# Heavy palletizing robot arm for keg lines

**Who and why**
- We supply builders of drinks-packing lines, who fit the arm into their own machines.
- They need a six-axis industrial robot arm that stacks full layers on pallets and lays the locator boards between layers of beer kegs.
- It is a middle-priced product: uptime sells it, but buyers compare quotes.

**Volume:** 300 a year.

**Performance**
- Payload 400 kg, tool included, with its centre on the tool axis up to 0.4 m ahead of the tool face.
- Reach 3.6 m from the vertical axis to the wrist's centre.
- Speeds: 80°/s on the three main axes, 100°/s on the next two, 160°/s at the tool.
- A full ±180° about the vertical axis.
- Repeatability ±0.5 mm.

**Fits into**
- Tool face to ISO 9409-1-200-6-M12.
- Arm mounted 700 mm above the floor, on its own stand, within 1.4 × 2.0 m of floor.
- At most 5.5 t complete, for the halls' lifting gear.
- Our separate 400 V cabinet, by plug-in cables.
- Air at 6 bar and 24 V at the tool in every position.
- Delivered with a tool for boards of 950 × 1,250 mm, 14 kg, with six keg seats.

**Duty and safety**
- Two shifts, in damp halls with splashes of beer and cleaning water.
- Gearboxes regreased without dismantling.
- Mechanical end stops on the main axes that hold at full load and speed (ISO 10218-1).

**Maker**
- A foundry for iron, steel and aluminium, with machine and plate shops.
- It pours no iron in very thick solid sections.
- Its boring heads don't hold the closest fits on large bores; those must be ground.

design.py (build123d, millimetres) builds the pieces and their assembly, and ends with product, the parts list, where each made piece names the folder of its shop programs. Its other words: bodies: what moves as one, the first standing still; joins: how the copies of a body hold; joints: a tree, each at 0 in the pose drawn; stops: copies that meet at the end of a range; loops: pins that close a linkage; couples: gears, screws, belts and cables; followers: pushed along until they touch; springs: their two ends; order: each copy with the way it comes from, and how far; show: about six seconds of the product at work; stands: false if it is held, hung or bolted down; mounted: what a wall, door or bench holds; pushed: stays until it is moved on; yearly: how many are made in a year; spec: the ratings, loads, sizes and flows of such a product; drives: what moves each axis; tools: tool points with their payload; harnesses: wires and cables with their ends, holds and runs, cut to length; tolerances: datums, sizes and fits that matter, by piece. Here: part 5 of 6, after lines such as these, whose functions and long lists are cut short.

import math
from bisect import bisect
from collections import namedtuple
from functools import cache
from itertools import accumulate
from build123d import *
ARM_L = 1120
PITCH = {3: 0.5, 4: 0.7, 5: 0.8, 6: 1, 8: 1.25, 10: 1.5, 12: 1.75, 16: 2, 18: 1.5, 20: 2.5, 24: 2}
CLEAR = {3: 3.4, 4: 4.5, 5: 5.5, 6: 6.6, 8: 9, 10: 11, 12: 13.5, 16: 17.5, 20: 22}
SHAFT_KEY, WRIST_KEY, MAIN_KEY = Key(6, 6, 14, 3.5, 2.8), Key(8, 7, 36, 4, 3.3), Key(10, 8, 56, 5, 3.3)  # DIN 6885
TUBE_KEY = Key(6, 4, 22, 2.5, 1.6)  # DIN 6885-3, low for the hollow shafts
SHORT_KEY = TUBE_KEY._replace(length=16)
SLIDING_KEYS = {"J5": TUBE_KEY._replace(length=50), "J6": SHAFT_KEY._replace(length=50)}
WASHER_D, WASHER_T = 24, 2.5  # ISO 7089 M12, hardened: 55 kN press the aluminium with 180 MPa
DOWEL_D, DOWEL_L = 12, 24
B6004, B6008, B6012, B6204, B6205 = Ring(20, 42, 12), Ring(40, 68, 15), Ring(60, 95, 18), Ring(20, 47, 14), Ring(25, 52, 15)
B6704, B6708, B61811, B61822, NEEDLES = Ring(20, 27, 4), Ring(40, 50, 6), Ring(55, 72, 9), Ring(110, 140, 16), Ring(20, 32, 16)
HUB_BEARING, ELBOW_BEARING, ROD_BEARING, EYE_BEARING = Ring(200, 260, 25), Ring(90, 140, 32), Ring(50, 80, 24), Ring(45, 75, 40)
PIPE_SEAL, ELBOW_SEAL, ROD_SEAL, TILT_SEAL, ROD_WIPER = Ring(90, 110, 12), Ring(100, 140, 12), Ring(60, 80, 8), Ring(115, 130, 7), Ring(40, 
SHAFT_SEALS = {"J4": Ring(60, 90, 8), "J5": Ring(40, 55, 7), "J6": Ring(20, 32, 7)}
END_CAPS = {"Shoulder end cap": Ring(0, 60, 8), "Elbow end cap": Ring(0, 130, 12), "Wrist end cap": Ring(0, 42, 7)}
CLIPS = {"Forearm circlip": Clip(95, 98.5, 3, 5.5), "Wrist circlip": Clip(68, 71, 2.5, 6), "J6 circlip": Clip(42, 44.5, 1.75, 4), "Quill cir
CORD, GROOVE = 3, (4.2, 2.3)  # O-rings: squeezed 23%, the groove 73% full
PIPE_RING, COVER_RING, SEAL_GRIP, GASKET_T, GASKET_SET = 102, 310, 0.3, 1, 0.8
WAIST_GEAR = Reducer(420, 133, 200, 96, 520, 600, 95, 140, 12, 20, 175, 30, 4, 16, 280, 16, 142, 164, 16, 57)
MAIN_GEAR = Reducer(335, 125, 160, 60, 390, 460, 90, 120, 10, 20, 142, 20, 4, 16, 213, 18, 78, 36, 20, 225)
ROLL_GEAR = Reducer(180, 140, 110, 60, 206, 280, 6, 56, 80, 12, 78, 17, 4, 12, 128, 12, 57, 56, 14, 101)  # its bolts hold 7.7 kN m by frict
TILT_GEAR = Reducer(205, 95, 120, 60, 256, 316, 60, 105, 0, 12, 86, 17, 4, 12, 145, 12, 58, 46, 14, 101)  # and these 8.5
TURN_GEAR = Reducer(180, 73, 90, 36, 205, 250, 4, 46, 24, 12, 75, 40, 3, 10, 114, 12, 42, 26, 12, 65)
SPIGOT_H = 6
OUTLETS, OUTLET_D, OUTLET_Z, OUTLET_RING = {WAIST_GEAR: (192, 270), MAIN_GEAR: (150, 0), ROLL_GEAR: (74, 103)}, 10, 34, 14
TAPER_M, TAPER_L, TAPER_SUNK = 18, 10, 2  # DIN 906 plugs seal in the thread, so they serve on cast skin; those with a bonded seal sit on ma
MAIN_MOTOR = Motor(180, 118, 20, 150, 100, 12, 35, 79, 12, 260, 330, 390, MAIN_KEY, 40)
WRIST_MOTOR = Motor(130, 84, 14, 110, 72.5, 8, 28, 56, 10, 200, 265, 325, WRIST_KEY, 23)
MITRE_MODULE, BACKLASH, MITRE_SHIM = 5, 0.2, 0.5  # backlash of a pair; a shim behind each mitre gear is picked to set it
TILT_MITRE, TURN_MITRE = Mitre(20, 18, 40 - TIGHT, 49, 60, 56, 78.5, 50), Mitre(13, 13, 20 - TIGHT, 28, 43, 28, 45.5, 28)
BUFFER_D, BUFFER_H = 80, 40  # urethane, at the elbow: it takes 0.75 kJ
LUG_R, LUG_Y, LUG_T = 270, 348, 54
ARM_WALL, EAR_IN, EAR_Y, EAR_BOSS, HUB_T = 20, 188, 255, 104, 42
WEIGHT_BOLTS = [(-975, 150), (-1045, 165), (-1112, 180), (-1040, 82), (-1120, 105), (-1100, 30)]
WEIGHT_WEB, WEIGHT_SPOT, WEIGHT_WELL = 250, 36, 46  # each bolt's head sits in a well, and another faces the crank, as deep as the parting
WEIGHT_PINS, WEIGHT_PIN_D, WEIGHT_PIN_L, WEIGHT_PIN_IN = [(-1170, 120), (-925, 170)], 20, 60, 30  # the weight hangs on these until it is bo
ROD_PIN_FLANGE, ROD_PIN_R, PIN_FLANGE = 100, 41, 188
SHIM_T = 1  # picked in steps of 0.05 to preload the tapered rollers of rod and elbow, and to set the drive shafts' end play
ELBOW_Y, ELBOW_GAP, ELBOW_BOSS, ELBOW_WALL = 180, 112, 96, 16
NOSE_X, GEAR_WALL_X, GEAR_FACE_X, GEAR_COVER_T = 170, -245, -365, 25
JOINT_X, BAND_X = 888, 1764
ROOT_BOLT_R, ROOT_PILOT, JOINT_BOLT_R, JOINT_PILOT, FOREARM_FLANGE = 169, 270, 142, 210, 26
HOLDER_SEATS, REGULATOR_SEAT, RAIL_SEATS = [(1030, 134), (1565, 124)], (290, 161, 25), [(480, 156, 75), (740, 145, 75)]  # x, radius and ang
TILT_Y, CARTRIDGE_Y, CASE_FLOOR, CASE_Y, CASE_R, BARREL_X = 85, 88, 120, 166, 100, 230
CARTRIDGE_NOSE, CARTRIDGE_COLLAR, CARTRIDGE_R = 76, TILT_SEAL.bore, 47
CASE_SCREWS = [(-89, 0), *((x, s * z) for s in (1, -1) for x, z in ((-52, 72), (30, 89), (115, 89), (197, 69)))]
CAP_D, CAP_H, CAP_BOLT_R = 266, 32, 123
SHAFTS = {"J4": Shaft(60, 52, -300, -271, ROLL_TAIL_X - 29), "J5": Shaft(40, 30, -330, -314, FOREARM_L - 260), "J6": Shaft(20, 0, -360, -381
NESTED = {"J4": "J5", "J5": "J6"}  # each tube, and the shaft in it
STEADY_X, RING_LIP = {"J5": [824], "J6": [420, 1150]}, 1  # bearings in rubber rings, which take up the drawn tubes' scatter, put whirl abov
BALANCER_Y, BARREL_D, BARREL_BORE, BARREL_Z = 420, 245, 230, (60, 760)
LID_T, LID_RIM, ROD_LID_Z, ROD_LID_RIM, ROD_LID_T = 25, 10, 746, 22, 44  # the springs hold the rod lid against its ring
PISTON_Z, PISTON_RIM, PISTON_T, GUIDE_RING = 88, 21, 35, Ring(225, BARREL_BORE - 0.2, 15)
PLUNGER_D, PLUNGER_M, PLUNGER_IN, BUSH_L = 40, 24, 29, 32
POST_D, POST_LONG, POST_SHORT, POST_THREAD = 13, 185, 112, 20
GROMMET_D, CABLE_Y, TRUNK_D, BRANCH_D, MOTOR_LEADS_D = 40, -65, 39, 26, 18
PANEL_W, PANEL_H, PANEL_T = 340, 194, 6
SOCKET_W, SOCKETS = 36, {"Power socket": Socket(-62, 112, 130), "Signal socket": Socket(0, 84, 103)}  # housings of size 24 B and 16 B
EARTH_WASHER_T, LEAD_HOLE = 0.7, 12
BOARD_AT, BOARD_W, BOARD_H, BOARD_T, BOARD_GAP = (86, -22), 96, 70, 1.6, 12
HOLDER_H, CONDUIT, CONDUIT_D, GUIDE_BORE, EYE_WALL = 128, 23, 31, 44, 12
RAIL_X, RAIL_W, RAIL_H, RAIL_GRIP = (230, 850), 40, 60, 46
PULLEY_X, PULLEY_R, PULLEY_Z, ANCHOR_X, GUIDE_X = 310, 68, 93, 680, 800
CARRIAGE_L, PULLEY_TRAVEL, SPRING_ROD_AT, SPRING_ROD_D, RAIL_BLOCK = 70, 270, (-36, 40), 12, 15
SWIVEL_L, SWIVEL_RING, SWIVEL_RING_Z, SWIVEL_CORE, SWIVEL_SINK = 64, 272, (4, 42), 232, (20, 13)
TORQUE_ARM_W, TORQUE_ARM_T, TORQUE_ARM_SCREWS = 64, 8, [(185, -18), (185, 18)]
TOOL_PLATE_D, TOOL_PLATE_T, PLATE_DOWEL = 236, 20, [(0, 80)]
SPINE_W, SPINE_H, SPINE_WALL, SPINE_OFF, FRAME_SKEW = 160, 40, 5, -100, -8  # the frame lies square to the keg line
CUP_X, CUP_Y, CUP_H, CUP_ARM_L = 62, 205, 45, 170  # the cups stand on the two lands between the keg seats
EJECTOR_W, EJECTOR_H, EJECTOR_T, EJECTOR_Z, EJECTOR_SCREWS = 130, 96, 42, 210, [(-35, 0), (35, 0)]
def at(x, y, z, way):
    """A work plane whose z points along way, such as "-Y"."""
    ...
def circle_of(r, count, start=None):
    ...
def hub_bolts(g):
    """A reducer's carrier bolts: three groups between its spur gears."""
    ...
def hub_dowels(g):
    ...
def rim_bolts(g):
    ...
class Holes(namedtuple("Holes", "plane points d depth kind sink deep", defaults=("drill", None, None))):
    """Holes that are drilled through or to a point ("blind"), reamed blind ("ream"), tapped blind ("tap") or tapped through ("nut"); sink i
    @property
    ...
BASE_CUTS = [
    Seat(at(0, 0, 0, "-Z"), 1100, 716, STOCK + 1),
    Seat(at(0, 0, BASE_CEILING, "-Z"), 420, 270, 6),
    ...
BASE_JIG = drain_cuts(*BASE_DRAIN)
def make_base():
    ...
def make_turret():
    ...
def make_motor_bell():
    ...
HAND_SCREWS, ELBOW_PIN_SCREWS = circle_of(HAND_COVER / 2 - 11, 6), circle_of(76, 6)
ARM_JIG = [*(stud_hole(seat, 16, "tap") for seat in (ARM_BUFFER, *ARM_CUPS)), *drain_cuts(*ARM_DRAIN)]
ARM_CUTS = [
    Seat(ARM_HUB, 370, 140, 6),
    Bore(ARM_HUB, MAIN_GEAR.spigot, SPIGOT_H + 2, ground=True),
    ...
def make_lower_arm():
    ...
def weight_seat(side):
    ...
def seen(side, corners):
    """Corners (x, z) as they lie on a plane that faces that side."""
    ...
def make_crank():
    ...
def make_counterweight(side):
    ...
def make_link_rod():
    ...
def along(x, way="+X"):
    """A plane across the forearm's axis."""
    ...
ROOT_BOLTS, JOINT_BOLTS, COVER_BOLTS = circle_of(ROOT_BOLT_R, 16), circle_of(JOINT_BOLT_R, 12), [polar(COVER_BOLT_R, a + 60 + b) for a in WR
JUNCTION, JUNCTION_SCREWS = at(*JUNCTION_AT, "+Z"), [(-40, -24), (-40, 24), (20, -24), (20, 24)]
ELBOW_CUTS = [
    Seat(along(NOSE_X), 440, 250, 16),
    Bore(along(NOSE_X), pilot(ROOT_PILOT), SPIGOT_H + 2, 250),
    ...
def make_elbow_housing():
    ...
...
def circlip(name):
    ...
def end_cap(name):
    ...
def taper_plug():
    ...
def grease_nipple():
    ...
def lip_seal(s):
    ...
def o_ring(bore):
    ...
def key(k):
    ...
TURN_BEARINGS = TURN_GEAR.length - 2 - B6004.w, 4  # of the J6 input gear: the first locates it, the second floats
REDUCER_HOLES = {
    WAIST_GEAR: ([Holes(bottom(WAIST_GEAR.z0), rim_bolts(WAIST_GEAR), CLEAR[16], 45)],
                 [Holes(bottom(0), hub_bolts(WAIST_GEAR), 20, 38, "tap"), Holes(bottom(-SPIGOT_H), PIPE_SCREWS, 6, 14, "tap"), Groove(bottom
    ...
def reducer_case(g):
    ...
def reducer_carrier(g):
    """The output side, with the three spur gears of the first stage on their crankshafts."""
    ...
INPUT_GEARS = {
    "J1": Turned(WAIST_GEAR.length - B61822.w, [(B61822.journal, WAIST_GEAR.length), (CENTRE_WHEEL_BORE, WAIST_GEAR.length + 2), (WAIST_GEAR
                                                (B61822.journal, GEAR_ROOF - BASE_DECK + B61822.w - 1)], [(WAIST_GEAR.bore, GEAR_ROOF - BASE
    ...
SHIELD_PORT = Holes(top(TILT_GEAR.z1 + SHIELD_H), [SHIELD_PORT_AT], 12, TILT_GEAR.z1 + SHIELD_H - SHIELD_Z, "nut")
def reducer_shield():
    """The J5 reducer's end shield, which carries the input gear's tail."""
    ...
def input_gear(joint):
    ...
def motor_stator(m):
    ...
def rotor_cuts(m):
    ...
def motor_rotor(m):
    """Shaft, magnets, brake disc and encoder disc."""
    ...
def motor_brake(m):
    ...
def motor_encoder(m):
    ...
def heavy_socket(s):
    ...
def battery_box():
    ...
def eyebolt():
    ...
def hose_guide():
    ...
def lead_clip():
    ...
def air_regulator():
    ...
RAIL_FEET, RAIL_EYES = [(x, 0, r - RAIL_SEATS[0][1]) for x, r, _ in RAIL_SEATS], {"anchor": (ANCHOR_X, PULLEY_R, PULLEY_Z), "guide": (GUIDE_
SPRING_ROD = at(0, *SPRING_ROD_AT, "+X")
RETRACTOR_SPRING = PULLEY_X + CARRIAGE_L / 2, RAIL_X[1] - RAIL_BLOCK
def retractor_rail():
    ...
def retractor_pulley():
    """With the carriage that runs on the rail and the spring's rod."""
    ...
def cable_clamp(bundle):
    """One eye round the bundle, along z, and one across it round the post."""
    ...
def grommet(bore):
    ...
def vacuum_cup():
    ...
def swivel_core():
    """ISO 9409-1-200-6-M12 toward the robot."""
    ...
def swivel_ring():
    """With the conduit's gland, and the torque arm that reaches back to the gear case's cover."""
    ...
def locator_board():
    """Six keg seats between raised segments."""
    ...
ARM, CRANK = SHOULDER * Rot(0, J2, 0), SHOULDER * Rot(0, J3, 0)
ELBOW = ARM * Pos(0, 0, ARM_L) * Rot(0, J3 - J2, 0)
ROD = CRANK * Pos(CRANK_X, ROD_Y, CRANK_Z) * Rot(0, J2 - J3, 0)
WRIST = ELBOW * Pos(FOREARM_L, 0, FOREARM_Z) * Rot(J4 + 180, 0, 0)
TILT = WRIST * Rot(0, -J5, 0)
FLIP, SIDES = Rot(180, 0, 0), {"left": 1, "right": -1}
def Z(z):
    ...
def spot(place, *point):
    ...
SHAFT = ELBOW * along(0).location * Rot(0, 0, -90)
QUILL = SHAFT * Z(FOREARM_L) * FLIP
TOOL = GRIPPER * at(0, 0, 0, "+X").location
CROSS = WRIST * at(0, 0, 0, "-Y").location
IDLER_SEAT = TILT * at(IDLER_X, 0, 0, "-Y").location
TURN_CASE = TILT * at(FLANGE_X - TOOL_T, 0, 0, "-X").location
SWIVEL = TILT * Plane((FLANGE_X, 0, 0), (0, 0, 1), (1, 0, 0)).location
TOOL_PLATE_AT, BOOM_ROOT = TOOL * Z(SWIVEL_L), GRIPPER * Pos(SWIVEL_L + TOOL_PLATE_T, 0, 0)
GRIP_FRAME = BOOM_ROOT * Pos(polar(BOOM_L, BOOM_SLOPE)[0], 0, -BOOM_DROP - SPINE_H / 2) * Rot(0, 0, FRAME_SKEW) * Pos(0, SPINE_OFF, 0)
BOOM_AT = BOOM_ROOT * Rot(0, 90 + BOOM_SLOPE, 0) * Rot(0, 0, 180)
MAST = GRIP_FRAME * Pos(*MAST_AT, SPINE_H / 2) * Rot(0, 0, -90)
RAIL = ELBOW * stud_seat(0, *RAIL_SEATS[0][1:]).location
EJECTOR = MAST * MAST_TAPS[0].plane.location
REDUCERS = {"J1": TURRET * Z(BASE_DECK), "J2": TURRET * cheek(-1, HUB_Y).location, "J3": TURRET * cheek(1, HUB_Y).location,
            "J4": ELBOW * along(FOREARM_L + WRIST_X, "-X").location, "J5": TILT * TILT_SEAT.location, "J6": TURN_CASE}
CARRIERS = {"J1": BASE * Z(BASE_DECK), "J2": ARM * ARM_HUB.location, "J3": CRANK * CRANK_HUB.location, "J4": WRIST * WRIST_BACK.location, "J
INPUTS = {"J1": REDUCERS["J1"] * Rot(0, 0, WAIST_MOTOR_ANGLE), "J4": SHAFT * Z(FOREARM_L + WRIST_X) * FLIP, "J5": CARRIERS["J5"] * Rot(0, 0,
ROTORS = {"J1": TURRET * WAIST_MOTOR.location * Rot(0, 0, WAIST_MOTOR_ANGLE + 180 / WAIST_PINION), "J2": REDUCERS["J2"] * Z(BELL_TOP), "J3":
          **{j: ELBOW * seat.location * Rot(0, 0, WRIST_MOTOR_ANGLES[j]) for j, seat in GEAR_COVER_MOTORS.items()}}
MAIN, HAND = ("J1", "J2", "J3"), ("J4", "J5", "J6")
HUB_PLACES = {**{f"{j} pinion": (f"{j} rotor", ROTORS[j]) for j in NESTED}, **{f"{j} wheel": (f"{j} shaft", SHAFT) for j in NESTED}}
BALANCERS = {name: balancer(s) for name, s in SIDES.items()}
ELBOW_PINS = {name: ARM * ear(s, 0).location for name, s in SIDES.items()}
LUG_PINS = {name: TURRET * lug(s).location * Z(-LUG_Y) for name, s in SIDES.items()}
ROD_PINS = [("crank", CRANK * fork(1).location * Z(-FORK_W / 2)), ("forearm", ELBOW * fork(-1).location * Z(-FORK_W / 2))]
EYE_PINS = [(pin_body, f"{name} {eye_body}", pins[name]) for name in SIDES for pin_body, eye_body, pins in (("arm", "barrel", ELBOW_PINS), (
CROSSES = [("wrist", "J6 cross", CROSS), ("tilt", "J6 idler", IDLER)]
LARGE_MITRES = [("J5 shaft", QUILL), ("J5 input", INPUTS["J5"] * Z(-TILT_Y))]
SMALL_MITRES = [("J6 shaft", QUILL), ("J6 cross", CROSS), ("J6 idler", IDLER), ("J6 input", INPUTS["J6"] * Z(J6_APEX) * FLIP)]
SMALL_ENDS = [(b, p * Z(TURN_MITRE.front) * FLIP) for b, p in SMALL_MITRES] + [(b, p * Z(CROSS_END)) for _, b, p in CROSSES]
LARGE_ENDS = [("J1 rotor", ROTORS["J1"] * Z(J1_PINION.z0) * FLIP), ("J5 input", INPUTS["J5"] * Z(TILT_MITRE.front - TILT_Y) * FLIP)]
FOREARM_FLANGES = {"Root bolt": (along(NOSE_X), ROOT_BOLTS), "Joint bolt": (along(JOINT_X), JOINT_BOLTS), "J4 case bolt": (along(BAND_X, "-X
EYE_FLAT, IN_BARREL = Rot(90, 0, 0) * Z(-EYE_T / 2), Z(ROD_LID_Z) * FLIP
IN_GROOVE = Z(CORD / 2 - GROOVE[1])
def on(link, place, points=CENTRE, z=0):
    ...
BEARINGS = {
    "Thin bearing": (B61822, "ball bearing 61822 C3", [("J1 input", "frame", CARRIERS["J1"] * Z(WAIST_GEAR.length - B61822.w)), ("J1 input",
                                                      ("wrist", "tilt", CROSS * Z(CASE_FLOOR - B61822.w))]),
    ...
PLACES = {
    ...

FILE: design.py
    "Counterweight bolt": [copy for s in (1, -1) for copy in on("crank", CRANK * weight_seat(s).location, seen(s, WEIGHT_BOLTS), WEIGHT_WEB)],
    "Link rod": on("rod", ROD),
    "Rod seal": [("rod", p * turn * Z(ROD_SHOULDER + 1)) for _, p in ROD_PINS for turn in (Z(0), FLIP)],
    "Rod pin": ROD_PINS,
    "Rod shim": [(link, p * Z(ROD_PIN.start - SHIM_T)) for link, p in ROD_PINS],
    "Rod sleeve": ROD_PINS,
    "Rod pin screw": [copy for link, p in ROD_PINS for copy in on(link, p, circle_of(ROD_PIN_R, 4), ROD_PIN.end)],
    "Rod sleeve screw": [(link, p * Z(ROD_SLEEVE.start) * FLIP) for link, p in ROD_PINS],
    "Elbow housing": on("forearm", ELBOW),
    "Elbow end cap": [("forearm", p * Z(ELBOW_GAP + 1 + END_CAPS["Elbow end cap"].w) * FLIP) for p in ELBOW_PINS.values()],
    "Elbow seal": [("forearm", p * Z(ELBOW_SHOULDER + 1)) for p in ELBOW_PINS.values()],
    "Elbow shim": [("arm", p * Z(EAR_Y)) for p in ELBOW_PINS.values()],
    "Elbow pin": [("arm", p) for p in ELBOW_PINS.values()],
    "Elbow pin screw": [copy for p in ELBOW_PINS.values() for copy in on("arm", p, ELBOW_PIN_SCREWS, EAR_Y + 22)],
    "Lug pin": [("turret", p) for p in LUG_PINS.values()],
    "Pin washer": [(link, p * Z(PIN_END)) for link, _, p in EYE_PINS],
    "Pin screw": [(link, p * Z(PIN_END + PIN_WASHER.end)) for link, _, p in EYE_PINS],
    **{name: [(f"{side} {link}", p * place) for side, p in BALANCERS.items()] for name, link, place in (
        ("Barrel eye", "barrel", EYE_FLAT), ("Top lid", "barrel", Z(BARREL_Z[0])), ("Balancer barrel", "barrel", Z(BARREL_Z[0] + LID_RIM)), ("Rod lid", "barrel", IN_BARREL), ("Rod bush", "barrel", IN_BARREL),
        ("Rod wiper", "barrel", Z(ROD_LID_Z - ROD_WIPER.w)), ("Lid ring", "barrel", Z(ROD_LID_Z)), ("Breather", "barrel", Z(ROD_LID_Z) * Pos(*LID_VENT)), *((spring, "barrel", Z(z)) for spring, (z, _) in SPRING_Z.items()),
        ("Piston", "plunger", Z(PISTON_Z + PULLED)), ("Guide ring", "plunger", Z(PISTON_Z + PULLED + GUIDE_RING_Z + 0.1)), ("Piston rod", "plunger", Z(PISTON_Z + PULLED)),
        ("Rod eye", "plunger", Z(ARM_L - LUG_R + PULLED) * FLIP * EYE_FLAT))},
    "Gear cover": on("forearm", ELBOW),
    "Cover O-ring": on("forearm", ELBOW * along(GEAR_FACE_X).location * IN_GROOVE),
    "Gear cover screw": on("forearm", ELBOW * along(GEAR_FACE_X - GEAR_COVER_T, "-X").location, COVER_BOLTS),
    **{f"{j} {name}": on(f"{j} {link}", place) for j in HAND for name, link, place in (
        ("pinion", "rotor", ROTORS[j]), ("pinion screw", "rotor", ROTORS[j] * Z(PINIONS[j].z0 - 3) * FLIP), ("wheel", "shaft", SHAFT), ("drive shaft", "shaft", SHAFT))},
    "Pinion washer": [(f"{j} rotor", ROTORS[j] * Z(PINIONS[j].z0) * FLIP) for j in HAND],
    "Tail shim": on("forearm", SHAFT, z=SHAFTS["J6"].rear - SHIM_T),
    **{f"{j} shaft seal": [(link, SHAFT * Z(rear + SHAFT_SEALS[j].w) * FLIP), (link, SHAFT * Z(front))] for link, (j, (rear, front)) in zip(("forearm", "J4 shaft", "J5 shaft"), SEAL_X.items())},
    **{f"{j} damping ring": [(f"{tube} shaft", SHAFT * Z(x)) for x in STEADY_X[j]] for tube, j in zip(HAND, HAND[1:])},
    "Forearm circlip": [("forearm", SHAFT * Z(x + B6012.w)) for x in (MID_BEARING_X, FRONT_BEARING_X)],
    "Tube key": on("J5 shaft", SHAFT * shaft_keyseats("J5")[0].plane.location),
    "Short key": [("J4 shaft", SHAFT * seat.plane.location) for seat in shaft_keyseats("J4")] + [(link, p * HUBS[name].cuts[0].plane.location) for name, (link, p) in HUB_PLACES.items()],
    **{f"{name} hub": [place] for name, place in HUB_PLACES.items()},
    **{f"{j} {name}": on(f"{j} shaft", place) for j in COUPLINGS for name, place in (("sliding key", SHAFT * shaft_keyseats(j)[1].plane.location), ("coupling", QUILL))},
    "J5 quill": on("J5 shaft", QUILL),
    "Coupling screw": on("J5 shaft", QUILL, QUILL_SCREWS, COUPLING_FACE),
    "Quill circlip": on("J5 shaft", QUILL * Rot(0, 0, 180), z=TILT_MITRE.front - CLIPS["Quill circlip"].t),
    "J6 stub shaft": on("J6 shaft", QUILL),
    "Shaft key": on("J6 shaft", SHAFT * shaft_keyseats("J6")[0].plane.location) + on("J5 shaft", QUILL * J5_QUILL.cuts[1].plane.location) + [("J6 shaft", QUILL * seat.plane.location) for seat in J6_STUB.cuts[:2]]
                 + [(link, p * seat.plane.location) for _, link, p in CROSSES for seat in CROSS_SHAFT.cuts[:2]]
                 + [(f"{j} input", INPUTS[j] * INPUT_GEARS[j].cuts[0].plane.location) for j in HAND[1:]],
    "Forearm root": on("forearm", ELBOW),
    "Forearm tube": on("forearm", ELBOW),
    "Forearm dowel": [("forearm", ELBOW * along(x).location * Pos(r, 0, -12)) for x, r in ((NOSE_X, ROOT_BOLT_R), (JOINT_X, JOINT_BOLT_R))],
    **{name: on("forearm", ELBOW * face.location, points, FOREARM_FLANGE + WASHER_T) for name, (face, points) in FOREARM_FLANGES.items()},
    "Forearm washer": [copy for face, points in FOREARM_FLANGES.values() for copy in on("forearm", ELBOW * face.location, points, FOREARM_FLANGE)],
    **{f"{j} {name}": copies for j, g, case, carrier, driver in (("J4", ROLL_GEAR, "forearm", "wrist", "J4 shaft"), ("J5", TILT_GEAR, "tilt", "wrist", "J5 input"), ("J6", TURN_GEAR, "tilt", "flange", "J6 input"))
       for name, copies in (("reducer case", on(case, REDUCERS[j])), ("reducer carrier", on(carrier, CARRIERS[j])), ("input gear", on(driver, INPUTS[j])),
                            ("O-ring", on(case, REDUCERS[j] * REDUCER_HOLES[g][2].location * IN_GROOVE)))},
    "Carrier dowel": on("wrist", CARRIERS["J4"], hub_dowels(ROLL_GEAR), -DOWEL_L / 2) + on("wrist", CARRIERS["J5"], hub_dowels(TILT_GEAR), -DOWEL_L / 2),
    "J4 carrier bolt": on("wrist", CARRIERS["J4"], hub_bolts(ROLL_GEAR), ROLL_GEAR.length),
    "J5 carrier bolt": on("wrist", CARRIERS["J5"], hub_bolts(TILT_GEAR), TILT_GEAR.length),
    "J5 case bolt": on("tilt", REDUCERS["J5"], rim_bolts(TILT_GEAR), TILT_GEAR.z1),
    "J6 case bolt": on("tilt", TURN_CASE * bottom(TURN_GEAR.z0).location, rim_bolts(TURN_GEAR), -11),
    "Wrist body": on("wrist", WRIST),
    "Tilt housing": on("tilt", TILT),
    "Tilt seal": on("tilt", CROSS, z=CASE_FLOOR - B61822.w - 1 - TILT_SEAL.w),
    "Wrist circlip": on("wrist", QUILL, z=TILT_MITRE.seat + B6008.w),
    "J6 circlip": on("flange", CARRIERS["J6"] * Z(TURN_BEARINGS[0]) * FLIP),
    "Wrist end cap": [(link, mouth * Z(-END_CAPS["Wrist end cap"].w - 1)) for link, mouth in (("wrist", WRIST * NOSE_CAP.location), ("flange", CARRIERS["J6"] * bottom(-SPIGOT_H).location))],
    "J5 mitre gear": LARGE_MITRES,
    "J6 mitre gear": SMALL_MITRES,
    "J5 mitre shim": [(link, p * Z(TILT_MITRE.back)) for link, p in LARGE_MITRES],
    "J6 mitre shim": [(link, p * Z(TURN_MITRE.back)) for link, p in SMALL_MITRES],
    "Cartridge": [("wrist", CROSS), ("tilt", IDLER_SEAT)],
    "Cartridge screw": [copy for link, p in (("wrist", CROSS), ("tilt", IDLER_SEAT)) for copy in on(link, p, circle_of(CARTRIDGE_R, 6), CASE_FLOOR)],
    "Cross shaft": [(link, p) for _, link, p in CROSSES],
    "Cross gear": [(link, p * Z(CROSS_END) * FLIP) for _, link, p in CROSSES],
    "Small end washer": SMALL_ENDS,
    "Small end screw": [(link, p * Z(2)) for link, p in SMALL_ENDS],
    "Large end washer": LARGE_ENDS,
    "Large end screw": [(link, p * Z(4)) for link, p in LARGE_ENDS],
    "J5 reducer shield": on("tilt", REDUCERS["J5"]),
    "Wrist cap": on("tilt", REDUCERS["J5"], z=TILT_GEAR.z1),
    "Wrist cap screw": on("tilt", REDUCERS["J5"], CAP_SCREWS, TILT_GEAR.z1 + CAP_H - 7),
    "Case gasket": on("tilt", TILT * GEAR_CASE.location),
    "Case cover": on("tilt", TILT * GEAR_CASE.location, z=GASKET_SET),
    "Case cover screw": on("tilt", TILT * GEAR_CASE.location, CASE_SCREWS, GASKET_SET + CASE_COVER_T),
    "Tool flange": on("flange", TOOL),
    "Flange screw": on("flange", TOOL, hub_bolts(TURN_GEAR), -13),
    "Tool dowel": on("flange", TOOL, TOOL_DOWEL, -14) + on("flange", TOOL_PLATE_AT, PLATE_DOWEL, -14),
    "Swivel core": on("flange", TOOL),
    "Swivel ring": on("tilt", SWIVEL),
    "Swivel screw": on("flange", TOOL, TOOL_BOLTS, SWIVEL_L - SWIVEL_SINK[1]),
    "Torque arm screw": on("tilt", TILT * GEAR_CASE.location, TORQUE_ARM_SCREWS, GASKET_SET + CASE_COVER_T + TORQUE_ARM_T),
    "Tool plate": on("flange", TOOL_PLATE_AT),
    "Tool screw": on("flange", TOOL_PLATE_AT, PLATE_BOLTS, TOOL_PLATE_T),
    "Gripper boom": on("flange", BOOM_AT),
    "Lead clip": on("flange", BOOM_AT * BOOM_TAPS[0].plane.location),
    "Gripper mast": on("flange", MAST),
    "Gripper spine": on("flange", GRIP_FRAME * at(0, SPINE_H / 2 - CUP_Y, 0, "+Y").location),
    "Cup arm": [("flange", GRIP_FRAME * at(-CUP_ARM_L / 2, y, 0, "+X").location) for y in (CUP_Y, -CUP_Y)],
    "Vacuum cup": [("flange", GRIP_FRAME * at(x, y, -SPINE_H / 2, "-Z").location) for y in (CUP_Y, -CUP_Y) for x in (CUP_X, -CUP_X)],
    "Ejector": on("flange", EJECTOR),
    "Ejector screw": on("flange", EJECTOR, EJECTOR_SCREWS, EJECTOR_T),
    "Locator board": on("flange", GRIP_FRAME, z=-SPINE_H / 2 - CUP_H),
    "Junction box": on("forearm", ELBOW * JUNCTION.location),
    "Junction screw": on("forearm", ELBOW * JUNCTION.location, JUNCTION_SCREWS, 42),
    "Air regulator": on("forearm", ELBOW * stud_seat(*REGULATOR_SEAT).location),
    "Retractor rail": on("forearm", RAIL),
    "Retractor pulley": on("retractor", RAIL, [(PULLEY_X, 0)]),
    "Retractor spring": on("forearm", RAIL * SPRING_ROD.location, z=RETRACTOR_SPRING[0]),
    "Retractor screw": [("forearm", RAIL * Pos(foot) * Z(RAIL_GRIP)) for foot in RAIL_FEET],
    "Hose guide": [("forearm", ELBOW * stud_seat(*seat).location) for seat in HOLDER_SEATS],
    **{f"{name} {ring}": [(copy[k], copy[2]) for copy in copies] for name, (_, _, copies) in BEARINGS.items() for k, ring in enumerate(("inner", "outer"))}}

# ISO 4762, class 12.9, all but the earth screws set with thread locker, which also seals those that stand in grease; the piston rods' threads likewise. Locker and the sealant on the wrist's flanges are not drawn
SCREWS = {"Base bolt": (20, 75), "Panel screw": (6, 14), "Socket screw": (4, 10), "Earth screw": (6, 12), "Board screw": (3, 6), "J1 carrier bolt": (20, 70), "J1 case bolt": (16, 70), "Pipe screw": (6, 20),
          "Centre wheel screw": (8, 30), "Bracket screw": (10, 20), "Gland screw": (6, 12), "Main motor screw": (12, 35), "Wrist motor screw": (8, 25), "Input gear screw": (12, 75),
          "Shoulder carrier bolt": (20, 160), "Bell bolt": (16, 80), "Hand cover screw": (6, 12), "Hub sleeve screw": (10, 50), "Counterweight bolt": (20, 280), "Rod pin screw": (8, 22), "Rod sleeve screw": (16, 40),
          "Elbow pin screw": (12, 40), "Pin screw": (12, 25), "Gear cover screw": (10, 40), "J4 pinion screw": (10, 75), "J5 pinion screw": (10, 45), "J6 pinion screw": (10, 25), "Root bolt": (12, 50),
          "Joint bolt": (12, 55), "J4 case bolt": (12, 50), "J4 carrier bolt": (12, 160), "J5 carrier bolt": (12, 110), "J5 case bolt": (12, 65), "J6 case bolt": (10, 45), "Cartridge screw": (6, 40),
          "Small end screw": (8, 16), "Large end screw": (12, 25), "Wrist cap screw": (6, 35), "Case cover screw": (6, 20), "Flange screw": (12, 30), "Tool screw": (12, 40), "Ejector screw": (6, 55),
          "Junction screw": (6, 50), "Retractor screw": (12, 60), "Stop bolt": (12, 70), "Stop cup screw": (8, 45), "Crash cup screw": (12, 20), "Swivel screw": (12, 70), "Torque arm screw": (8, 20), "Coupling screw": (6, 20)}


def placed(name, piece=None):
    piece = piece or screw(*SCREWS[name])
    return [place * piece for _, place in PLACES[name]]


if __name__ == "__main__":
    assembly = Compound(children=[
        *placed("Pedestal sole", make_pedestal_sole()),  # Pedestal sole
        *placed("Pedestal long side", make_pedestal_side(FRAME_L)),  # Pedestal long side
        *placed("Pedestal short side", make_pedestal_side(FRAME_W)),  # Pedestal short side
        *placed("Pedestal rib", make_pedestal_rib()),  # Pedestal rib
        *placed("Pedestal top", make_pedestal_top()),  # Pedestal top
        *placed("Base dowel", stack(0, (20, 45))),  # Base dowel
        *placed("Base", make_base()),  # Base
        *placed("Base bolt"),  # Base bolt
        *placed("Eyebolt", eyebolt()),  # Eyebolt
        *placed("Stop dowel", stack(0, (DOWEL_D, DOWEL_L))),  # Stop dowel
        *placed("Stop frame", make_stop_frame()),  # Stop frame
        *placed("Stop cup", make_cup("Stop cup")),  # Stop cup
        *placed("Stop cup screw"),  # Stop cup screw
        *placed("Stop dog", make_stop_dog()),  # Stop dog
        *placed("Stop cover", make_stop_cover()),  # Stop cover
        *placed("Stop bolt"),  # Stop bolt
        *placed("Connector panel", make_connector_panel()),  # Connector panel
        *placed("Panel screw"),  # Panel screw
        *placed("Power socket", heavy_socket(SOCKETS["Power socket"])),  # Power socket
        *placed("Signal socket", heavy_socket(SOCKETS["Signal socket"])),  # Signal socket
        *placed("Socket screw"),  # Socket screw
        *placed("Battery box", battery_box()),  # Battery box
        *placed("Lead grommet", stack(-PANEL_T - 2, (LEAD_HOLE + 5, -PANEL_T), (LEAD_HOLE + 1, 0), bore=7)),  # Lead grommet
        *placed("Air inlet", stack(-18, (10, -6), (12, 0), (22, 10), (16, 34), bore=6)),  # Air inlet
        *placed("Earth washer", stack(0, (11, EARTH_WASHER_T), bore=6.4)),  # Earth washer
        *placed("Earth screw"),  # Earth screw
        *placed("Board standoff", stack(0, (4.2, BOARD_GAP), bore=3)),  # Board standoff
        *placed("Encoder board", make_encoder_board()),  # Encoder board
        *placed("Board screw"),  # Board screw
        *placed("J1 reducer case", reducer_case(WAIST_GEAR)),  # J1 reducer case
        *placed("J1 reducer carrier", reducer_carrier(WAIST_GEAR)),  # J1 reducer carrier
        *placed("J1 input gear", input_gear("J1")),  # J1 input gear
        *placed("J1 O-ring", o_ring(WAIST_GEAR.body + 3)),  # J1 O-ring
        *placed("J1 carrier bolt"),  # J1 carrier bolt
        *placed("J1 case bolt"),  # J1 case bolt
        *placed("Cable pipe", make_cable_pipe()),  # Cable pipe
        *placed("Pipe screw"),  # Pipe screw
        *placed("Pipe O-ring", o_ring(PIPE_RING)),  # Pipe O-ring
        *placed("Pipe seal", lip_seal(PIPE_SEAL)),  # Pipe seal
        *placed("Centre wheel", make_spur_gear(CENTRE_WHEEL)),  # Centre wheel
        *placed("Centre wheel screw"),  # Centre wheel screw
        *placed("J1 pinion", make_spur_gear(J1_PINION)),  # J1 pinion
        *placed("Turret", make_turret()),  # Turret
        *placed("Cable bracket", make_cable_bracket()),  # Cable bracket
        *placed("Bracket screw"),  # Bracket screw
        *placed("Post washer", stack(0, (30, 3), bore=17)),  # Post washer
        *placed("Short cable post", make_cable_post(POST_SHORT)),  # Short cable post
        *placed("Long cable post", make_cable_post(POST_LONG)),  # Long cable post
        *placed("Post nut", thin_nut()),  # Post nut
        *placed("Trunk clamp", cable_clamp(TRUNK_D)),  # Trunk clamp
        *placed("Branch clamp", cable_clamp(BRANCH_D)),  # Branch clamp
        *placed("Gland plate", make_gland_plate()),  # Gland plate
        *placed("Motor grommet", grommet(MOTOR_LEADS_D)),  # Motor grommet
        *placed("Wrist grommet", grommet(BRANCH_D)),  # Wrist grommet
        *placed("Gland screw"),  # Gland screw
        *placed("Shoulder cup", make_cup("Shoulder cup")),  # Shoulder cup
        *placed("Elbow buffer", stack(-13, (12, 0), (BUFFER_D, BUFFER_H))),  # Elbow buffer
        *placed("Crash cup", make_cup("Crash cup")),  # Crash cup
        *placed("Crash cup screw"),  # Crash cup screw
        *placed("Grease plug", stack(-12, (12, 0), (22, 6))),  # Grease plug
        *placed("Taper plug", taper_plug()),  # Taper plug
        *placed("Outlet O-ring", o_ring(OUTLET_RING)),  # Outlet O-ring
        *placed("Thread cap", stack(-10, (12, 0), (26, 4))),  # Thread cap
        *placed("Grease nipple", grease_nipple()),  # Grease nipple
        *placed("Main stator", motor_stator(MAIN_MOTOR)),  # Main stator
        *placed("Main rotor", motor_rotor(MAIN_MOTOR)),  # Main rotor
        *placed("Main brake", motor_brake(MAIN_MOTOR)),  # Main brake
        *placed("Main encoder", motor_encoder(MAIN_MOTOR)),  # Main encoder
        *placed("Main motor key", key(MAIN_KEY)),  # Main motor key
        *placed("Main motor O-ring", o_ring(MAIN_MOTOR.pilot + 6)),  # Main motor O-ring
        *placed("Main motor screw"),  # Main motor screw
        *placed("Shoulder reducer case", reducer_case(MAIN_GEAR)),  # Shoulder reducer case
        *placed("Shoulder reducer carrier", reducer_carrier(MAIN_GEAR)),  # Shoulder reducer carrier
        *placed("Shoulder end cap", end_cap("Shoulder end cap")),  # Shoulder end cap
        *placed("Shoulder input gear", input_gear("J2")),  # Shoulder input gear
        *placed("Input gear screw"),  # Input gear screw
        *placed("Shoulder O-ring", o_ring(MAIN_GEAR.body + 3)),  # Shoulder O-ring
        *placed("Shoulder carrier bolt"),  # Shoulder carrier bolt
        *placed("Motor bell", make_motor_bell()),  # Motor bell
        *placed("Bell bolt"),  # Bell bolt
        *placed("Lower arm", make_lower_arm()),  # Lower arm
        *placed("Hub sleeve", make_hub_sleeve()),  # Hub sleeve
        *placed("Hub sleeve screw"),  # Hub sleeve screw
        *placed("Hand cover", make_hand_cover()),  # Hand cover
        *placed("Hand cover screw"),  # Hand cover screw
        *placed("Crank", make_crank()),  # Crank
        *placed("Weight pin", stack(0, (WEIGHT_PIN_D, WEIGHT_PIN_L))),  # Weight pin
        *placed("Left counterweight", make_counterweight(1)),  # Left counterweight
        *placed("Right counterweight", make_counterweight(-1)),  # Right counterweight
        *placed("Counterweight bolt"),  # Counterweight bolt
        *placed("Link rod", make_link_rod()),  # Link rod
        *placed("Rod shim", stack(0, (50, SHIM_T), bore=40)),  # Rod shim
        *placed("Rod seal", lip_seal(ROD_SEAL)),  # Rod seal
        *placed("Rod pin", make_rod_pin()),  # Rod pin
        *placed("Rod sleeve", make_rod_sleeve()),  # Rod sleeve
        *placed("Rod pin screw"),  # Rod pin screw
        *placed("Rod sleeve screw"),  # Rod sleeve screw
        *placed("Elbow housing", make_elbow_housing()),  # Elbow housing
        *placed("Elbow end cap", end_cap("Elbow end cap")),  # Elbow end cap
        *placed("Elbow shim", make_elbow_shim()),  # Elbow shim
        *placed("Elbow seal", lip_seal(ELBOW_SEAL)),  # Elbow seal
        *placed("Elbow pin", make_elbow_pin()),  # Elbow pin
        *placed("Elbow pin screw"),  # Elbow pin screw
        *placed("Lug pin", make_lug_pin()),  # Lug pin
        *placed("Pin washer", make_pin_washer()),  # Pin washer
        *placed("Pin screw"),  # Pin screw
        *placed("Barrel eye", make_barrel_eye()),  # Barrel eye
        *placed("Top lid", make_top_lid()),  # Top lid
        *placed("Balancer barrel", make_barrel()),  # Balancer barrel
        *placed("Rod lid", make_rod_lid()),  # Rod lid
        *placed("Rod bush", make_rod_bush()),  # Rod bush
        *placed("Rod wiper", lip_seal(ROD_WIPER)),  # Rod wiper
        *placed("Lid ring", circlip("Lid ring")),  # Lid ring
        *placed("Breather", stack(-6, (8, 0), (12, 8))),  # Breather
        *placed("Outer spring", make_spring("Outer spring")),  # Outer spring
        *placed("Middle spring", make_spring("Middle spring")),  # Middle spring
        *placed("Inner spring", make_spring("Inner spring")),  # Inner spring
        *placed("Piston", make_piston()),  # Piston
        *placed("Guide ring", split_ring(*GUIDE_RING, 6)),  # Guide ring
        *placed("Piston rod", make_piston_rod()),  # Piston rod
        *placed("Rod eye", make_rod_eye()),  # Rod eye
        *placed("Cover O-ring", o_ring(COVER_RING)),  # Cover O-ring
        *placed("Gear cover", make_gear_cover()),  # Gear cover
        *placed("Gear cover screw"),  # Gear cover screw
        *placed("Wrist stator", motor_stator(WRIST_MOTOR)),  # Wrist stator
        *placed("Wrist rotor", motor_rotor(WRIST_MOTOR)),  # Wrist rotor
        *placed("Wrist brake", motor_brake(WRIST_MOTOR)),  # Wrist brake
        *placed("Wrist encoder", motor_encoder(WRIST_MOTOR)),  # Wrist encoder
        *placed("Wrist motor key", key(WRIST_KEY)),  # Wrist motor key
        *placed("Wrist motor O-ring", o_ring(WRIST_MOTOR.pilot + 6)),  # Wrist motor O-ring
        *placed("Wrist motor screw"),  # Wrist motor screw
        *placed("J4 pinion", make_spur_gear(PINIONS["J4"])),  # J4 pinion
        *placed("J4 pinion hub", make_gear_hub("J4 pinion")),  # J4 pinion hub
        *placed("J4 pinion screw"),  # J4 pinion screw
        *placed("J4 wheel", make_spur_gear(WHEELS["J4"])),  # J4 wheel
        *placed("J4 wheel hub", make_gear_hub("J4 wheel")),  # J4 wheel hub
        *placed("J4 drive shaft", make_drive_shaft("J4")),  # J4 drive shaft
        *placed("J5 pinion", make_spur_gear(PINIONS["J5"])),  # J5 pinion
        *placed("J5 pinion hub", make_gear_hub("J5 pinion")),  # J5 pinion hub
        *placed("J5 pinion screw"),  # J5 pinion screw
        *placed("J5 wheel", make_spur_gear(WHEELS["J5"])),  # J5 wheel
        *placed("J5 wheel hub", make_gear_hub("J5 wheel")),  # J5 wheel hub
        *placed("J5 drive shaft", make_drive_shaft("J5")),  # J5 drive shaft
        *placed("J6 pinion", make_spur_gear(PINIONS["J6"])),  # J6 pinion
        *placed("J6 pinion screw"),  # J6 pinion screw
        *placed("J6 wheel", make_spur_gear(WHEELS["J6"])),  # J6 wheel
        *placed("J6 drive shaft", make_drive_shaft("J6")),  # J6 drive shaft
        *placed("Pinion washer", stack(0, (34, 3), bore=11)),  # Pinion washer
        *placed("Tail shim", stack(0, (B6004.d, SHIM_T), bore=30)),  # Tail shim
        *placed("J4 shaft seal", lip_seal(SHAFT_SEALS["J4"])),  # J4 shaft seal
        *placed("J5 shaft seal", lip_seal(SHAFT_SEALS["J5"])),  # J5 shaft seal
        *placed("J6 shaft seal", lip_seal(SHAFT_SEALS["J6"])),  # J6 shaft seal
        *placed("J5 damping ring", damping_ring(B6708, SHAFTS["J4"])),  # J5 damping ring
        *placed("J6 damping ring", damping_ring(B6704, SHAFTS["J5"])),  # J6 damping ring
        *placed("Forearm circlip", circlip("Forearm circlip")),  # Forearm circlip
        *placed("Tube key", key(TUBE_KEY)),  # Tube key
        *placed("Short key", key(SHORT_KEY)),  # Short key
        *placed("J5 sliding key", key(SLIDING_KEYS["J5"])),  # J5 sliding key
        *placed("J5 coupling", make_coupling("J5")),  # J5 coupling
        *placed("J6 sliding key", key(SLIDING_KEYS["J6"])),  # J6 sliding key
        *placed("J6 coupling", make_coupling("J6")),  # J6 coupling
        *placed("J5 quill", make_quill()),  # J5 quill
        *placed("Coupling screw"),  # Coupling screw
        *placed("Quill circlip", circlip("Quill circlip")),  # Quill circlip
        *placed("J6 stub shaft", make_stub_shaft()),  # J6 stub shaft
        *placed("Shaft key", key(SHAFT_KEY)),  # Shaft key
        *placed("Forearm root", make_forearm_root()),  # Forearm root
        *placed("Forearm tube", make_forearm_tube()),  # Forearm tube
        *placed("Forearm dowel", stack(0, (10, 24))),  # Forearm dowel
        *placed("Forearm washer", stack(0, (WASHER_D, WASHER_T), bore=13)),  # Forearm washer
        *placed("Root bolt"),  # Root bolt
        *placed("Joint bolt"),  # Joint bolt
        *placed("J4 reducer case", reducer_case(ROLL_GEAR)),  # J4 reducer case
        *placed("J4 reducer carrier", reducer_carrier(ROLL_GEAR)),  # J4 reducer carrier
        *placed("J4 input gear", input_gear("J4")),  # J4 input gear
        *placed("J4 O-ring", o_ring(ROLL_GEAR.body + 3)),  # J4 O-ring
        *placed("J4 case bolt"),  # J4 case bolt
        *placed("Carrier dowel", stack(0, (DOWEL_D, DOWEL_L))),  # Carrier dowel
        *placed("J4 carrier bolt"),  # J4 carrier bolt
        *placed("J5 reducer case", reducer_case(TILT_GEAR)),  # J5 reducer case
        *placed("J5 reducer carrier", reducer_carrier(TILT_GEAR)),  # J5 reducer carrier
        *placed("J5 input gear", input_gear("J5")),  # J5 input gear
        *placed("J5 O-ring", o_ring(TILT_GEAR.body + 3)),  # J5 O-ring
        *placed("J5 case bolt"),  # J5 case bolt
        *placed("J5 carrier bolt"),  # J5 carrier bolt
        *placed("J6 reducer case", reducer_case(TURN_GEAR)),  # J6 reducer case
        *placed("J6 reducer carrier", reducer_carrier(TURN_GEAR)),  # J6 reducer carrier
        *placed("J6 input gear", input_gear("J6")),  # J6 input gear
        *placed("J6 O-ring", o_ring(TURN_GEAR.body + 3)),  # J6 O-ring
        *placed("J6 case bolt"),  # J6 case bolt
        *placed("J5 reducer shield", reducer_shield()),  # J5 reducer shield
        *placed("Wrist body", make_wrist_body()),  # Wrist body
        *placed("Tilt housing", make_tilt_housing()),  # Tilt housing
        *placed("Tilt seal", lip_seal(TILT_SEAL)),  # Tilt seal
        *placed("Wrist circlip", circlip("Wrist circlip")),  # Wrist circlip
        *placed("J6 circlip", circlip("J6 circlip")),  # J6 circlip
        *placed("Wrist end cap", end_cap("Wrist end cap")),  # Wrist end cap
        *placed("J5 mitre gear", make_mitre_gear(TILT_MITRE)),  # J5 mitre gear
        *placed("J6 mitre gear", make_mitre_gear(TURN_MITRE)),  # J6 mitre gear
        *placed("J5 mitre shim", stack(0, (TILT_MITRE.boss, MITRE_SHIM), bore=B6008.bore + 0.1)),  # J5 mitre shim
        *placed("J6 mitre shim", stack(0, (TURN_MITRE.boss, MITRE_SHIM), bore=B6004.bore + 0.1)),  # J6 mitre shim
        *placed("Cartridge", make_cartridge()),  # Cartridge
        *placed("Cartridge screw"),  # Cartridge screw
        *placed("Cross shaft", make_cross_shaft()),  # Cross shaft
        *placed("Cross gear", make_spur_gear(CROSS_GEAR)),  # Cross gear
        *placed("Small end washer", stack(0, (24, 2), bore=8.4)),  # Small end washer
        *placed("Small end screw"),  # Small end screw
        *placed("Large end washer", stack(0, (44, 4), bore=13.5)),  # Large end washer
        *placed("Large end screw"),  # Large end screw
        *placed("Wrist cap", make_wrist_cap()),  # Wrist cap
        *placed("Wrist cap screw"),  # Wrist cap screw
        *placed("Case gasket", make_case_gasket()),  # Case gasket
        *placed("Case cover", make_case_cover()),  # Case cover
        *placed("Case cover screw"),  # Case cover screw
        *placed("Tool flange", make_tool_flange()),  # Tool flange
        *placed("Flange screw"),  # Flange screw
        *placed("Tool dowel", stack(0, (12, 24))),  # Tool dowel
        *placed("Swivel core", swivel_core()),  # Swivel core
        *placed("Swivel ring", swivel_ring()),  # Swivel ring
        *placed("Swivel screw"),  # Swivel screw
        *placed("Torque arm screw"),  # Torque arm screw
        *placed("Tool plate", make_tool_plate()),  # Tool plate
        *placed("Tool screw"),  # Tool screw
        *placed("Gripper boom", make_boom()),  # Gripper boom
        *placed("Gripper mast", make_mast()),  # Gripper mast
        *placed("Gripper spine", make_spine()),  # Gripper spine
        *placed("Cup arm", make_cup_arm()),  # Cup arm
        *placed("Vacuum cup", vacuum_cup()),  # Vacuum cup
        *placed("Ejector", plate(centred(EJECTOR_W, EJECTOR_H, 6), EJECTOR_T, [(CLEAR[6], EJECTOR_SCREWS)])),  # Ejector
        *placed("Ejector screw"),  # Ejector screw
        *placed("Locator board", locator_board()),  # Locator board
        *placed("Junction box", plate(centred(116, 84, 8), 42, [(CLEAR[6], JUNCTION_SCREWS)])),  # Junction box
        *placed("Junction screw"),  # Junction screw
        *placed("Air regulator", air_regulator()),  # Air regulator
        *placed("Retractor rail", retractor_rail()),  # Retractor rail
        *placed("Retractor pulley", retractor_pulley()),  # Retractor pulley
        *placed("Retractor spring", tube(SPRING_ROD_D + 6, 2, RETRACTOR_SPRING[1] - RETRACTOR_SPRING[0])),  # Retractor spring
        *placed("Retractor screw"),  # Retractor screw
        *placed("Hose guide", hose_guide()),  # Hose guide
        *placed("Lead clip", lead_clip()),  # Lead clip
        *placed("Thin bearing inner", inner_ring(B61822)),  # Thin bearing inner
        *placed("Thin bearing outer", outer_ring(B61822)),  # Thin bearing outer
        *placed("Hub bearing inner", inner_ring(HUB_BEARING)),  # Hub bearing inner
        *placed("Hub bearing outer", outer_ring(HUB_BEARING)),  # Hub bearing outer
        *placed("Elbow bearing inner", inner_ring(ELBOW_BEARING)),  # Elbow bearing inner
        *placed("Elbow bearing outer", outer_ring(ELBOW_BEARING)),  # Elbow bearing outer
        *placed("Rod bearing inner", inner_ring(ROD_BEARING)),  # Rod bearing inner
        *placed("Rod bearing outer", outer_ring(ROD_BEARING)),  # Rod bearing outer
        *placed("Eye bearing inner", inner_ring(EYE_BEARING)),  # Eye bearing inner
        *placed("Eye bearing outer", outer_ring(EYE_BEARING)),  # Eye bearing outer
        *placed("J4 shaft bearing inner", inner_ring(B6012)),  # J4 shaft bearing inner
        *placed("J4 shaft bearing outer", outer_ring(B6012)),  # J4 shaft bearing outer
        *placed("J5 tail bearing inner", inner_ring(B6008)),  # J5 tail bearing inner
        *placed("J5 tail bearing outer", outer_ring(B6008)),  # J5 tail bearing outer
        *placed("J6 tail bearing inner", inner_ring(B6204)),  # J6 tail bearing inner
        *placed("J6 tail bearing outer", outer_ring(B6204)),  # J6 tail bearing outer
        *placed("J5 shaft bearing inner", inner_ring(B6708)),  # J5 shaft bearing inner
        *placed("J5 shaft bearing outer", outer_ring(B6708)),  # J5 shaft bearing outer
        *placed("Quill bearing inner", inner_ring(B61811)),  # Quill bearing inner
        *placed("Quill bearing outer", outer_ring(B61811)),  # Quill bearing outer
        *placed("Stub bearing inner", inner_ring(B6205)),  # Stub bearing inner
        *placed("Stub bearing outer", outer_ring(B6205)),  # Stub bearing outer
        *placed("Needle bearing inner", inner_ring(NEEDLES)),  # Needle bearing inner
        *placed("Needle bearing outer", outer_ring(NEEDLES)),  # Needle bearing outer
        *placed("J5 bearing inner", inner_ring(B6008)),  # J5 bearing inner
        *placed("J5 bearing outer", outer_ring(B6008)),  # J5 bearing outer
        *placed("J6 shaft bearing inner", inner_ring(B6704)),  # J6 shaft bearing inner
        *placed("J6 shaft bearing outer", outer_ring(B6704)),  # J6 shaft bearing outer
        *placed("J6 bearing inner", inner_ring(B6004)),  # J6 bearing inner
        *placed("J6 bearing outer", outer_ring(B6004)),  # J6 bearing outer
    ])


# ======== The product

YELLOW, PALE, BLACK = "#f6d900 paint", "#dcdcd8 paint", "blackened steel"
DUCTILE, STEEL, ALLOY, GEAR_STEEL, ALUMINIUM = "ductile iron", "structural steel S355", "alloy steel 42CrMo4", "case-hardening steel 16MnCr5", "aluminium 6061-T6"
RETRACTOR = f"conduit retraction unit, size {CONDUIT}, with pulley on a carriage and spring of 60 to 150 N, {2 * PULLEY_TRAVEL} mm pay-out"
SWIVEL_UNIT = "rotary union with slip ring for tool flange ISO 9409-1-200, one air way 10 bar and 4 rings 60 V 2 A, with conduit gland and torque arm"
MADE = [
    ("mild steel S235", PALE, "Pedestal sole, Pedestal long side, Pedestal short side, Pedestal rib, Pedestal top"),
    (DUCTILE, "#48454a paint", "Base"),
    (DUCTILE, YELLOW, "Turret, Lower arm, Crank, Link rod, Elbow housing, Wrist body, Tilt housing"),
    ("aluminium A356", YELLOW, "Forearm root, Forearm tube"),
    ("cast iron", YELLOW, "Motor bell, Gear cover"),
    ("cast steel", YELLOW, "Crank, Left counterweight, Right counterweight"),  # solid, and the foundry pours no iron so thick
    (STEEL, YELLOW, "Barrel eye, Rod eye, Top lid, Rod lid, Balancer barrel"),
    (STEEL, "steel", "Cable pipe, Piston"),
    ("steel C45", "steel", "J4 drive shaft, J5 drive shaft, J6 drive shaft, Hub sleeve, Cross shaft, Cartridge, J5 quill, J6 stub shaft, J4 pinion hub, J5 pinion hub, J4 wheel hub, J5 wheel hub"),
    (ALLOY, "steel", "J5 coupling, J6 coupling"),
    (STEEL, "#48454a paint", "Stop frame, Stop cover"),
    (STEEL, BLACK, "Stop cup, Crash cup, Shoulder cup"),
    ("steel C45", BLACK, "Tool flange, Pin washer, Rod sleeve"),
    ("steel C45", "chrome", "Piston rod"),
    (ALLOY, BLACK, "Elbow pin, Lug pin, Rod pin, Stop dog"),
    ("spring steel", BLACK, "Outer spring, Middle spring, Inner spring"),
    ("phosphor bronze", "bronze", "Rod bush"),
    ("mild steel S235", YELLOW, "Gland plate, Hand cover"),
    ("stainless steel 304", "steel", "Elbow shim"),
    ("rubber NBR", "black rubber", "Case gasket"),
    ("mild steel S235", "zinc steel", "Connector panel, Cable bracket"),
    ("free-cutting steel 11SMnPb30", "zinc steel", "Short cable post, Long cable post"),
    (ALUMINIUM, YELLOW, "Wrist cap, Case cover"),
    (ALUMINIUM, "#2e3034 paint", "Tool plate, Gripper boom, Gripper mast, Gripper spine, Cup arm"),
    ("FR4", "green", "Encoder board")]


def threads(cuts):
    return [{"male": False, "d": c.d, "pitch": PITCH[c.d], "from": spot(c.plane.location, *p, 0), "to": spot(c.plane.location, *p, -c.depth)}
            for c in cuts if isinstance(c, Holes) and c.kind in ("tap", "nut") for p in c.points]


def stud(d, z0, z1=0):
    return [{"male": True, "d": d, "pitch": PITCH[d], "from": [0, 0, z1], "to": [0, 0, z0]}]


def bought(name, finish, material="steel", grams=None, **more):
    return {"bought": name, "finish": finish, "material": material, **({"grams": grams} if grams else {}), **more}


PIECES = {name: {"folder": name.lower().replace(" ", "_"), "material": material, "finish": finish} for material, finish, names in MADE for name in names.split(", ")}
for name, planned in {"Piston rod": stud(PLUNGER_M, 0, PISTON_T - 4) + stud(PLUNGER_M, PLUNGER.end, PLUNGER_L + 4), "Piston": threads(PISTON.cuts), "Rod eye": threads(EYE_THREAD),
                      "Short cable post": stud(16, -POST_THREAD, -3), "Long cable post": stud(16, -POST_THREAD, -3), "Cable bracket": threads(BRACKET_TAPS), "Connector panel": threads(PANEL_TAPS),
                      "Base": threads(BASE_CUTS + BASE_JIG), "Lower arm": threads(ARM_CUTS + ARM_JIG), "Elbow housing": threads(ELBOW_CUTS)}.items():
    PIECES[name]["threads"] = planned
PIECES |= {name: {"bought": f"ISO4762 M{m}x{length}", "finish": BLACK} for name, (m, length) in SCREWS.items()}
PIECES["Counterweight bolt"]["finish"] = YELLOW
PIECES |= {f"{name} {ring}": bought(f"{kind}, {b.bore} x {b.d} x {b.w}", "steel") for name, (b, kind, _) in BEARINGS.items() for ring in ("inner", "outer")}
for name, joint, g, kind, kilos in (("J1", "J1", WAIST_GEAR, "hollow, 7000 N m", (72, 118, 6)), ("Shoulder", "J2", MAIN_GEAR, "9000 N m", (42, 88, 1.4)), ("J4", "J4", ROLL_GEAR, "hollow, long frame on tapered rollers, 2800 N m, tilting moment 8800 N m", (20, 26, 0.8)),
                                    ("J5", "J5", TILT_GEAR, "2800 N m", (22, 22, 1.5)), ("J6", "J6", TURN_GEAR, "1750 N m", (9, 14, 0.3))):
    unit = f"cycloidal reducer, {kind}, ratio {g.ratio}, with main bearings, seal and input gear"
    PIECES |= {f"{name} reducer case": bought(unit, YELLOW if g is MAIN_GEAR else BLACK, grams=1000 * kilos[0], threads=threads(REDUCER_HOLES[g][0])),
               f"{name} reducer carrier": bought(unit, BLACK, grams=1000 * kilos[1], threads=threads(REDUCER_HOLES[g][1])),
               f"{name} input gear": bought(unit, "steel", grams=1000 * kilos[2], threads=threads(INPUT_GEARS[joint].cuts)),
               f"{name} O-ring": {"bought": f"ORING {g.body + 3}x{CORD}"}}
PIECES["J5 reducer shield"] = bought(PIECES["J5 reducer case"]["bought"], "aluminium", "aluminium", 1700, threads=threads([SHIELD_PORT]))
for size, m, rating, kilos in (("Main", MAIN_MOTOR, "8 kW, 52 N m at standstill on 26 A, 130 N m peak", (27, 12, 7, 0.8)), ("Wrist", WRIST_MOTOR, "3.5 kW, 20 N m at standstill on 10 A, 50 N m peak", (10, 4.5, 3, 0.5))):
    unit = f"AC servo motor 400 V {rating}, 3100 rpm at most, with 90 V brake, and absolute encoder that also reads its thermal protector"
    PIECES |= {f"{size} stator": bought(unit, "#26242a paint", grams=1000 * kilos[0]), f"{size} rotor": bought(unit, "steel", grams=1000 * kilos[1], threads=threads(rotor_cuts(m))),
               f"{size} brake": bought(unit, "#26242a paint", grams=1000 * kilos[2]), f"{size} encoder": bought(unit, "#7d1f24 plastic", "PBT", 1000 * kilos[3]),
               f"{size} motor key": bought(f"parallel key DIN 6885 A {m.key.w}x{m.key.h}x{m.key.length}", "steel"), f"{size} motor O-ring": {"bought": f"ORING {m.pilot + 6}x{CORD}"}}
SPURS = {"Centre wheel": CENTRE_WHEEL, "J1 pinion": J1_PINION, "Cross gear": CROSS_GEAR, **{f"{j} pinion": g for j, g in PINIONS.items()}, **{f"{j} wheel": g for j, g in WHEELS.items()}}
PIECES |= {name: bought(f"ground spur gear, module {g.module}, {g.teeth} teeth, bore {g.blank.inside[-1][0]:.0f}, case-hardened 60 HRC, DIN 3962 quality 6", "steel", GEAR_STEEL) for name, g in SPURS.items()}
PIECES |= {name: bought(f"ground Zerol mitre gear of a matched pair, module {MITRE_MODULE}, {g.teeth} teeth, bore {g.bore:.0f}, case-hardened 60 HRC, DIN 3965 quality 6", "steel", GEAR_STEEL)
           for name, g in (("J5 mitre gear", TILT_MITRE), ("J6 mitre gear", TURN_MITRE))}
SEALS = {"Pipe seal": PIPE_SEAL, "Elbow seal": ELBOW_SEAL, "Rod seal": ROD_SEAL, "Tilt seal": TILT_SEAL, **{f"{j} shaft seal": s for j, s in SHAFT_SEALS.items()}}
PIECES |= {name: bought(f"radial shaft seal DIN 3760 {s.bore}x{s.d}x{s.w}", "black rubber", "rubber NBR") for name, s in SEALS.items()}
PIECES |= {name: bought(f"sealing end cap {c.d} x {c.w}", "black rubber", "rubber NBR") for name, c in END_CAPS.items()}
PIECES |= {name: bought(f"circlip DIN {472 if c.groove > c.d else 471} {c.d}x{c.t}", BLACK, "spring steel", flexible=True) for name, c in CLIPS.items()}
PIECES["Lid ring"]["bought"] = f"snap ring for bores SB {BARREL_BORE}"
PIECES |= {f"{j} damping ring": bought(f"rubber sleeve with lip {b.d}x{SHAFTS[tube].bore}x{b.w + RING_LIP}, 90 Shore A", "black rubber", "rubber NBR") for (tube, j), b in zip(NESTED.items(), (B6708, B6704))}
PIECES |= {name: bought(f"parallel key DIN 6885 A {k.w}x{k.h}x{k.length}", "steel") for name, k in (("Shaft key", SHAFT_KEY), ("Tube key", TUBE_KEY), ("Short key", SHORT_KEY), *((f"{j} sliding key", k) for j, k in SLIDING_KEYS.items()))}
PIECES |= {name: {"bought": f"ISO2338 {DOWEL_D}x{DOWEL_L}"} for name in ("Tool dowel", "Carrier dowel", "Stop dowel")}
PIECES |= {
    "Base dowel": {"bought": "ISO2338 20x45"}, "Forearm dowel": {"bought": "ISO2338 10x24"}, "Forearm washer": {"bought": "ISO7089 M12"}, "Board standoff": {"bought": f"STANDOFF M3x{BOARD_GAP}"},
    "Post washer": {"bought": "ISO7089 M16"}, "Earth washer": bought("toothed lock washer DIN 6798 A 6.4", "zinc steel"), "Weight pin": {"bought": f"ISO2338 {WEIGHT_PIN_D}x{WEIGHT_PIN_L}"},
    "Post nut": {"bought": "ISO4035 M16"}, "Pipe O-ring": {"bought": f"ORING {PIPE_RING}x{CORD}"}, "Cover O-ring": {"bought": f"ORING {COVER_RING}x{CORD}"},
    "Rod shim": bought("shim ring DIN 988 40x50x1", "steel"), "Tail shim": bought("shim ring DIN 988 30x42x1", "steel"),
    "J5 mitre shim": bought("shim ring DIN 988 40x50x0.5", "steel"), "J6 mitre shim": bought("shim ring DIN 988 20x28x0.5", "steel"),
    "Rod wiper": bought(f"rod wiper {ROD_WIPER.bore}x{ROD_WIPER.d}x{ROD_WIPER.w}", "black rubber", "rubber NBR"),
    "Guide ring": bought(f"split piston guide ring {BARREL_BORE} x {GUIDE_RING.w} x 2.5, clips on", "#6b5a3c plastic", "PTFE", flexible=True),
    "Grease nipple": bought("grease nipple DIN 71412 A M8", "zinc steel", threads=stud(8, -6)), "Breather": bought("sintered breather plug M8", "brass", "brass", threads=stud(8, -6)),
    "Small end washer": bought("large washer ISO 7093 8.4x24x2", "steel"), "Pinion washer": bought("large washer ISO 7094 11x34x3", "steel"), "Large end washer": bought("large washer ISO 7094 13.5x44x4", "steel"),
    "Eyebolt": bought("lifting eyebolt DIN 580 M20", "zinc steel", threads=stud(20, -30)),
    "Power socket": bought("heavy-duty modular panel socket, size 24 B, 690 V, 12 crimp contacts of 40 A for 10 mm2 and 28 of 16 A, with screen clamps", "grey paint", "aluminium", 420),
    "Signal socket": bought("heavy-duty panel socket, size 16 B, 40 contacts, 250 V 10 A, coded", "grey paint", "aluminium", 240),
    "Battery box": bought("battery box with lid and 4 alkaline C cells, 6 V", "black plastic", "ABS", 380),
    "Lead grommet": bought(f"push-in cable grommet {LEAD_HOLE} / 7", "black rubber", "rubber CR"),
    "Air inlet": bought("bulkhead push-in fitting M12 for 8 mm hose", "brass", "brass", threads=stud(12, -6)),
    **{name: bought(f"split cable grommet {GROMMET_D} / {bore}", "black rubber", "rubber CR") for name, bore in (("Motor grommet", MOTOR_LEADS_D), ("Wrist grommet", BRANCH_D))},
    **{name: bought(f"cross clamp for a {POST_D} mm rod and a {d} mm bundle, hinged", "black plastic", "PA6") for name, d in (("Trunk clamp", TRUNK_D), ("Branch clamp", BRANCH_D))},
    "Elbow buffer": bought(f"urethane stop buffer {BUFFER_D} x {BUFFER_H} with M12 stud", "black rubber", grams=380, threads=stud(12, -13)),
    "Grease plug": bought("sealing screw M12 x 12 with bonded seal", BLACK, threads=stud(12, -12)),

    "Taper plug": bought(f"taper screw plug DIN 906 M{TAPER_M}x{PITCH[TAPER_M]}, coated with thread sealant", BLACK, threads=stud(TAPER_M, -TAPER_L)), "Outlet O-ring": {"bought": f"ORING {OUTLET_RING}x{CORD}"},
    "Thread cap": bought("screw-in dust cap M12", "black plastic", "PA6", threads=stud(12, -10)),
    "Vacuum cup": bought("bellows suction cup 80 mm on a hollow M12 stud with push-in port", "black rubber", "aluminium", 110, threads=stud(12, -SPINE_H)),
    "Ejector": bought("vacuum ejector with 24 V 2 W valve and vacuum switch", "#3c55a8 paint", "aluminium", 700),
    "Junction box": bought("tool junction box: M12 sockets 24 V 4 A and air bulkhead", "aluminium", "aluminium", 500),
    "Air regulator": bought("air pressure regulator 0.5 to 8 bar with M12 stud", "#1c2a4e plastic", "aluminium", 600, threads=stud(12, -14)),
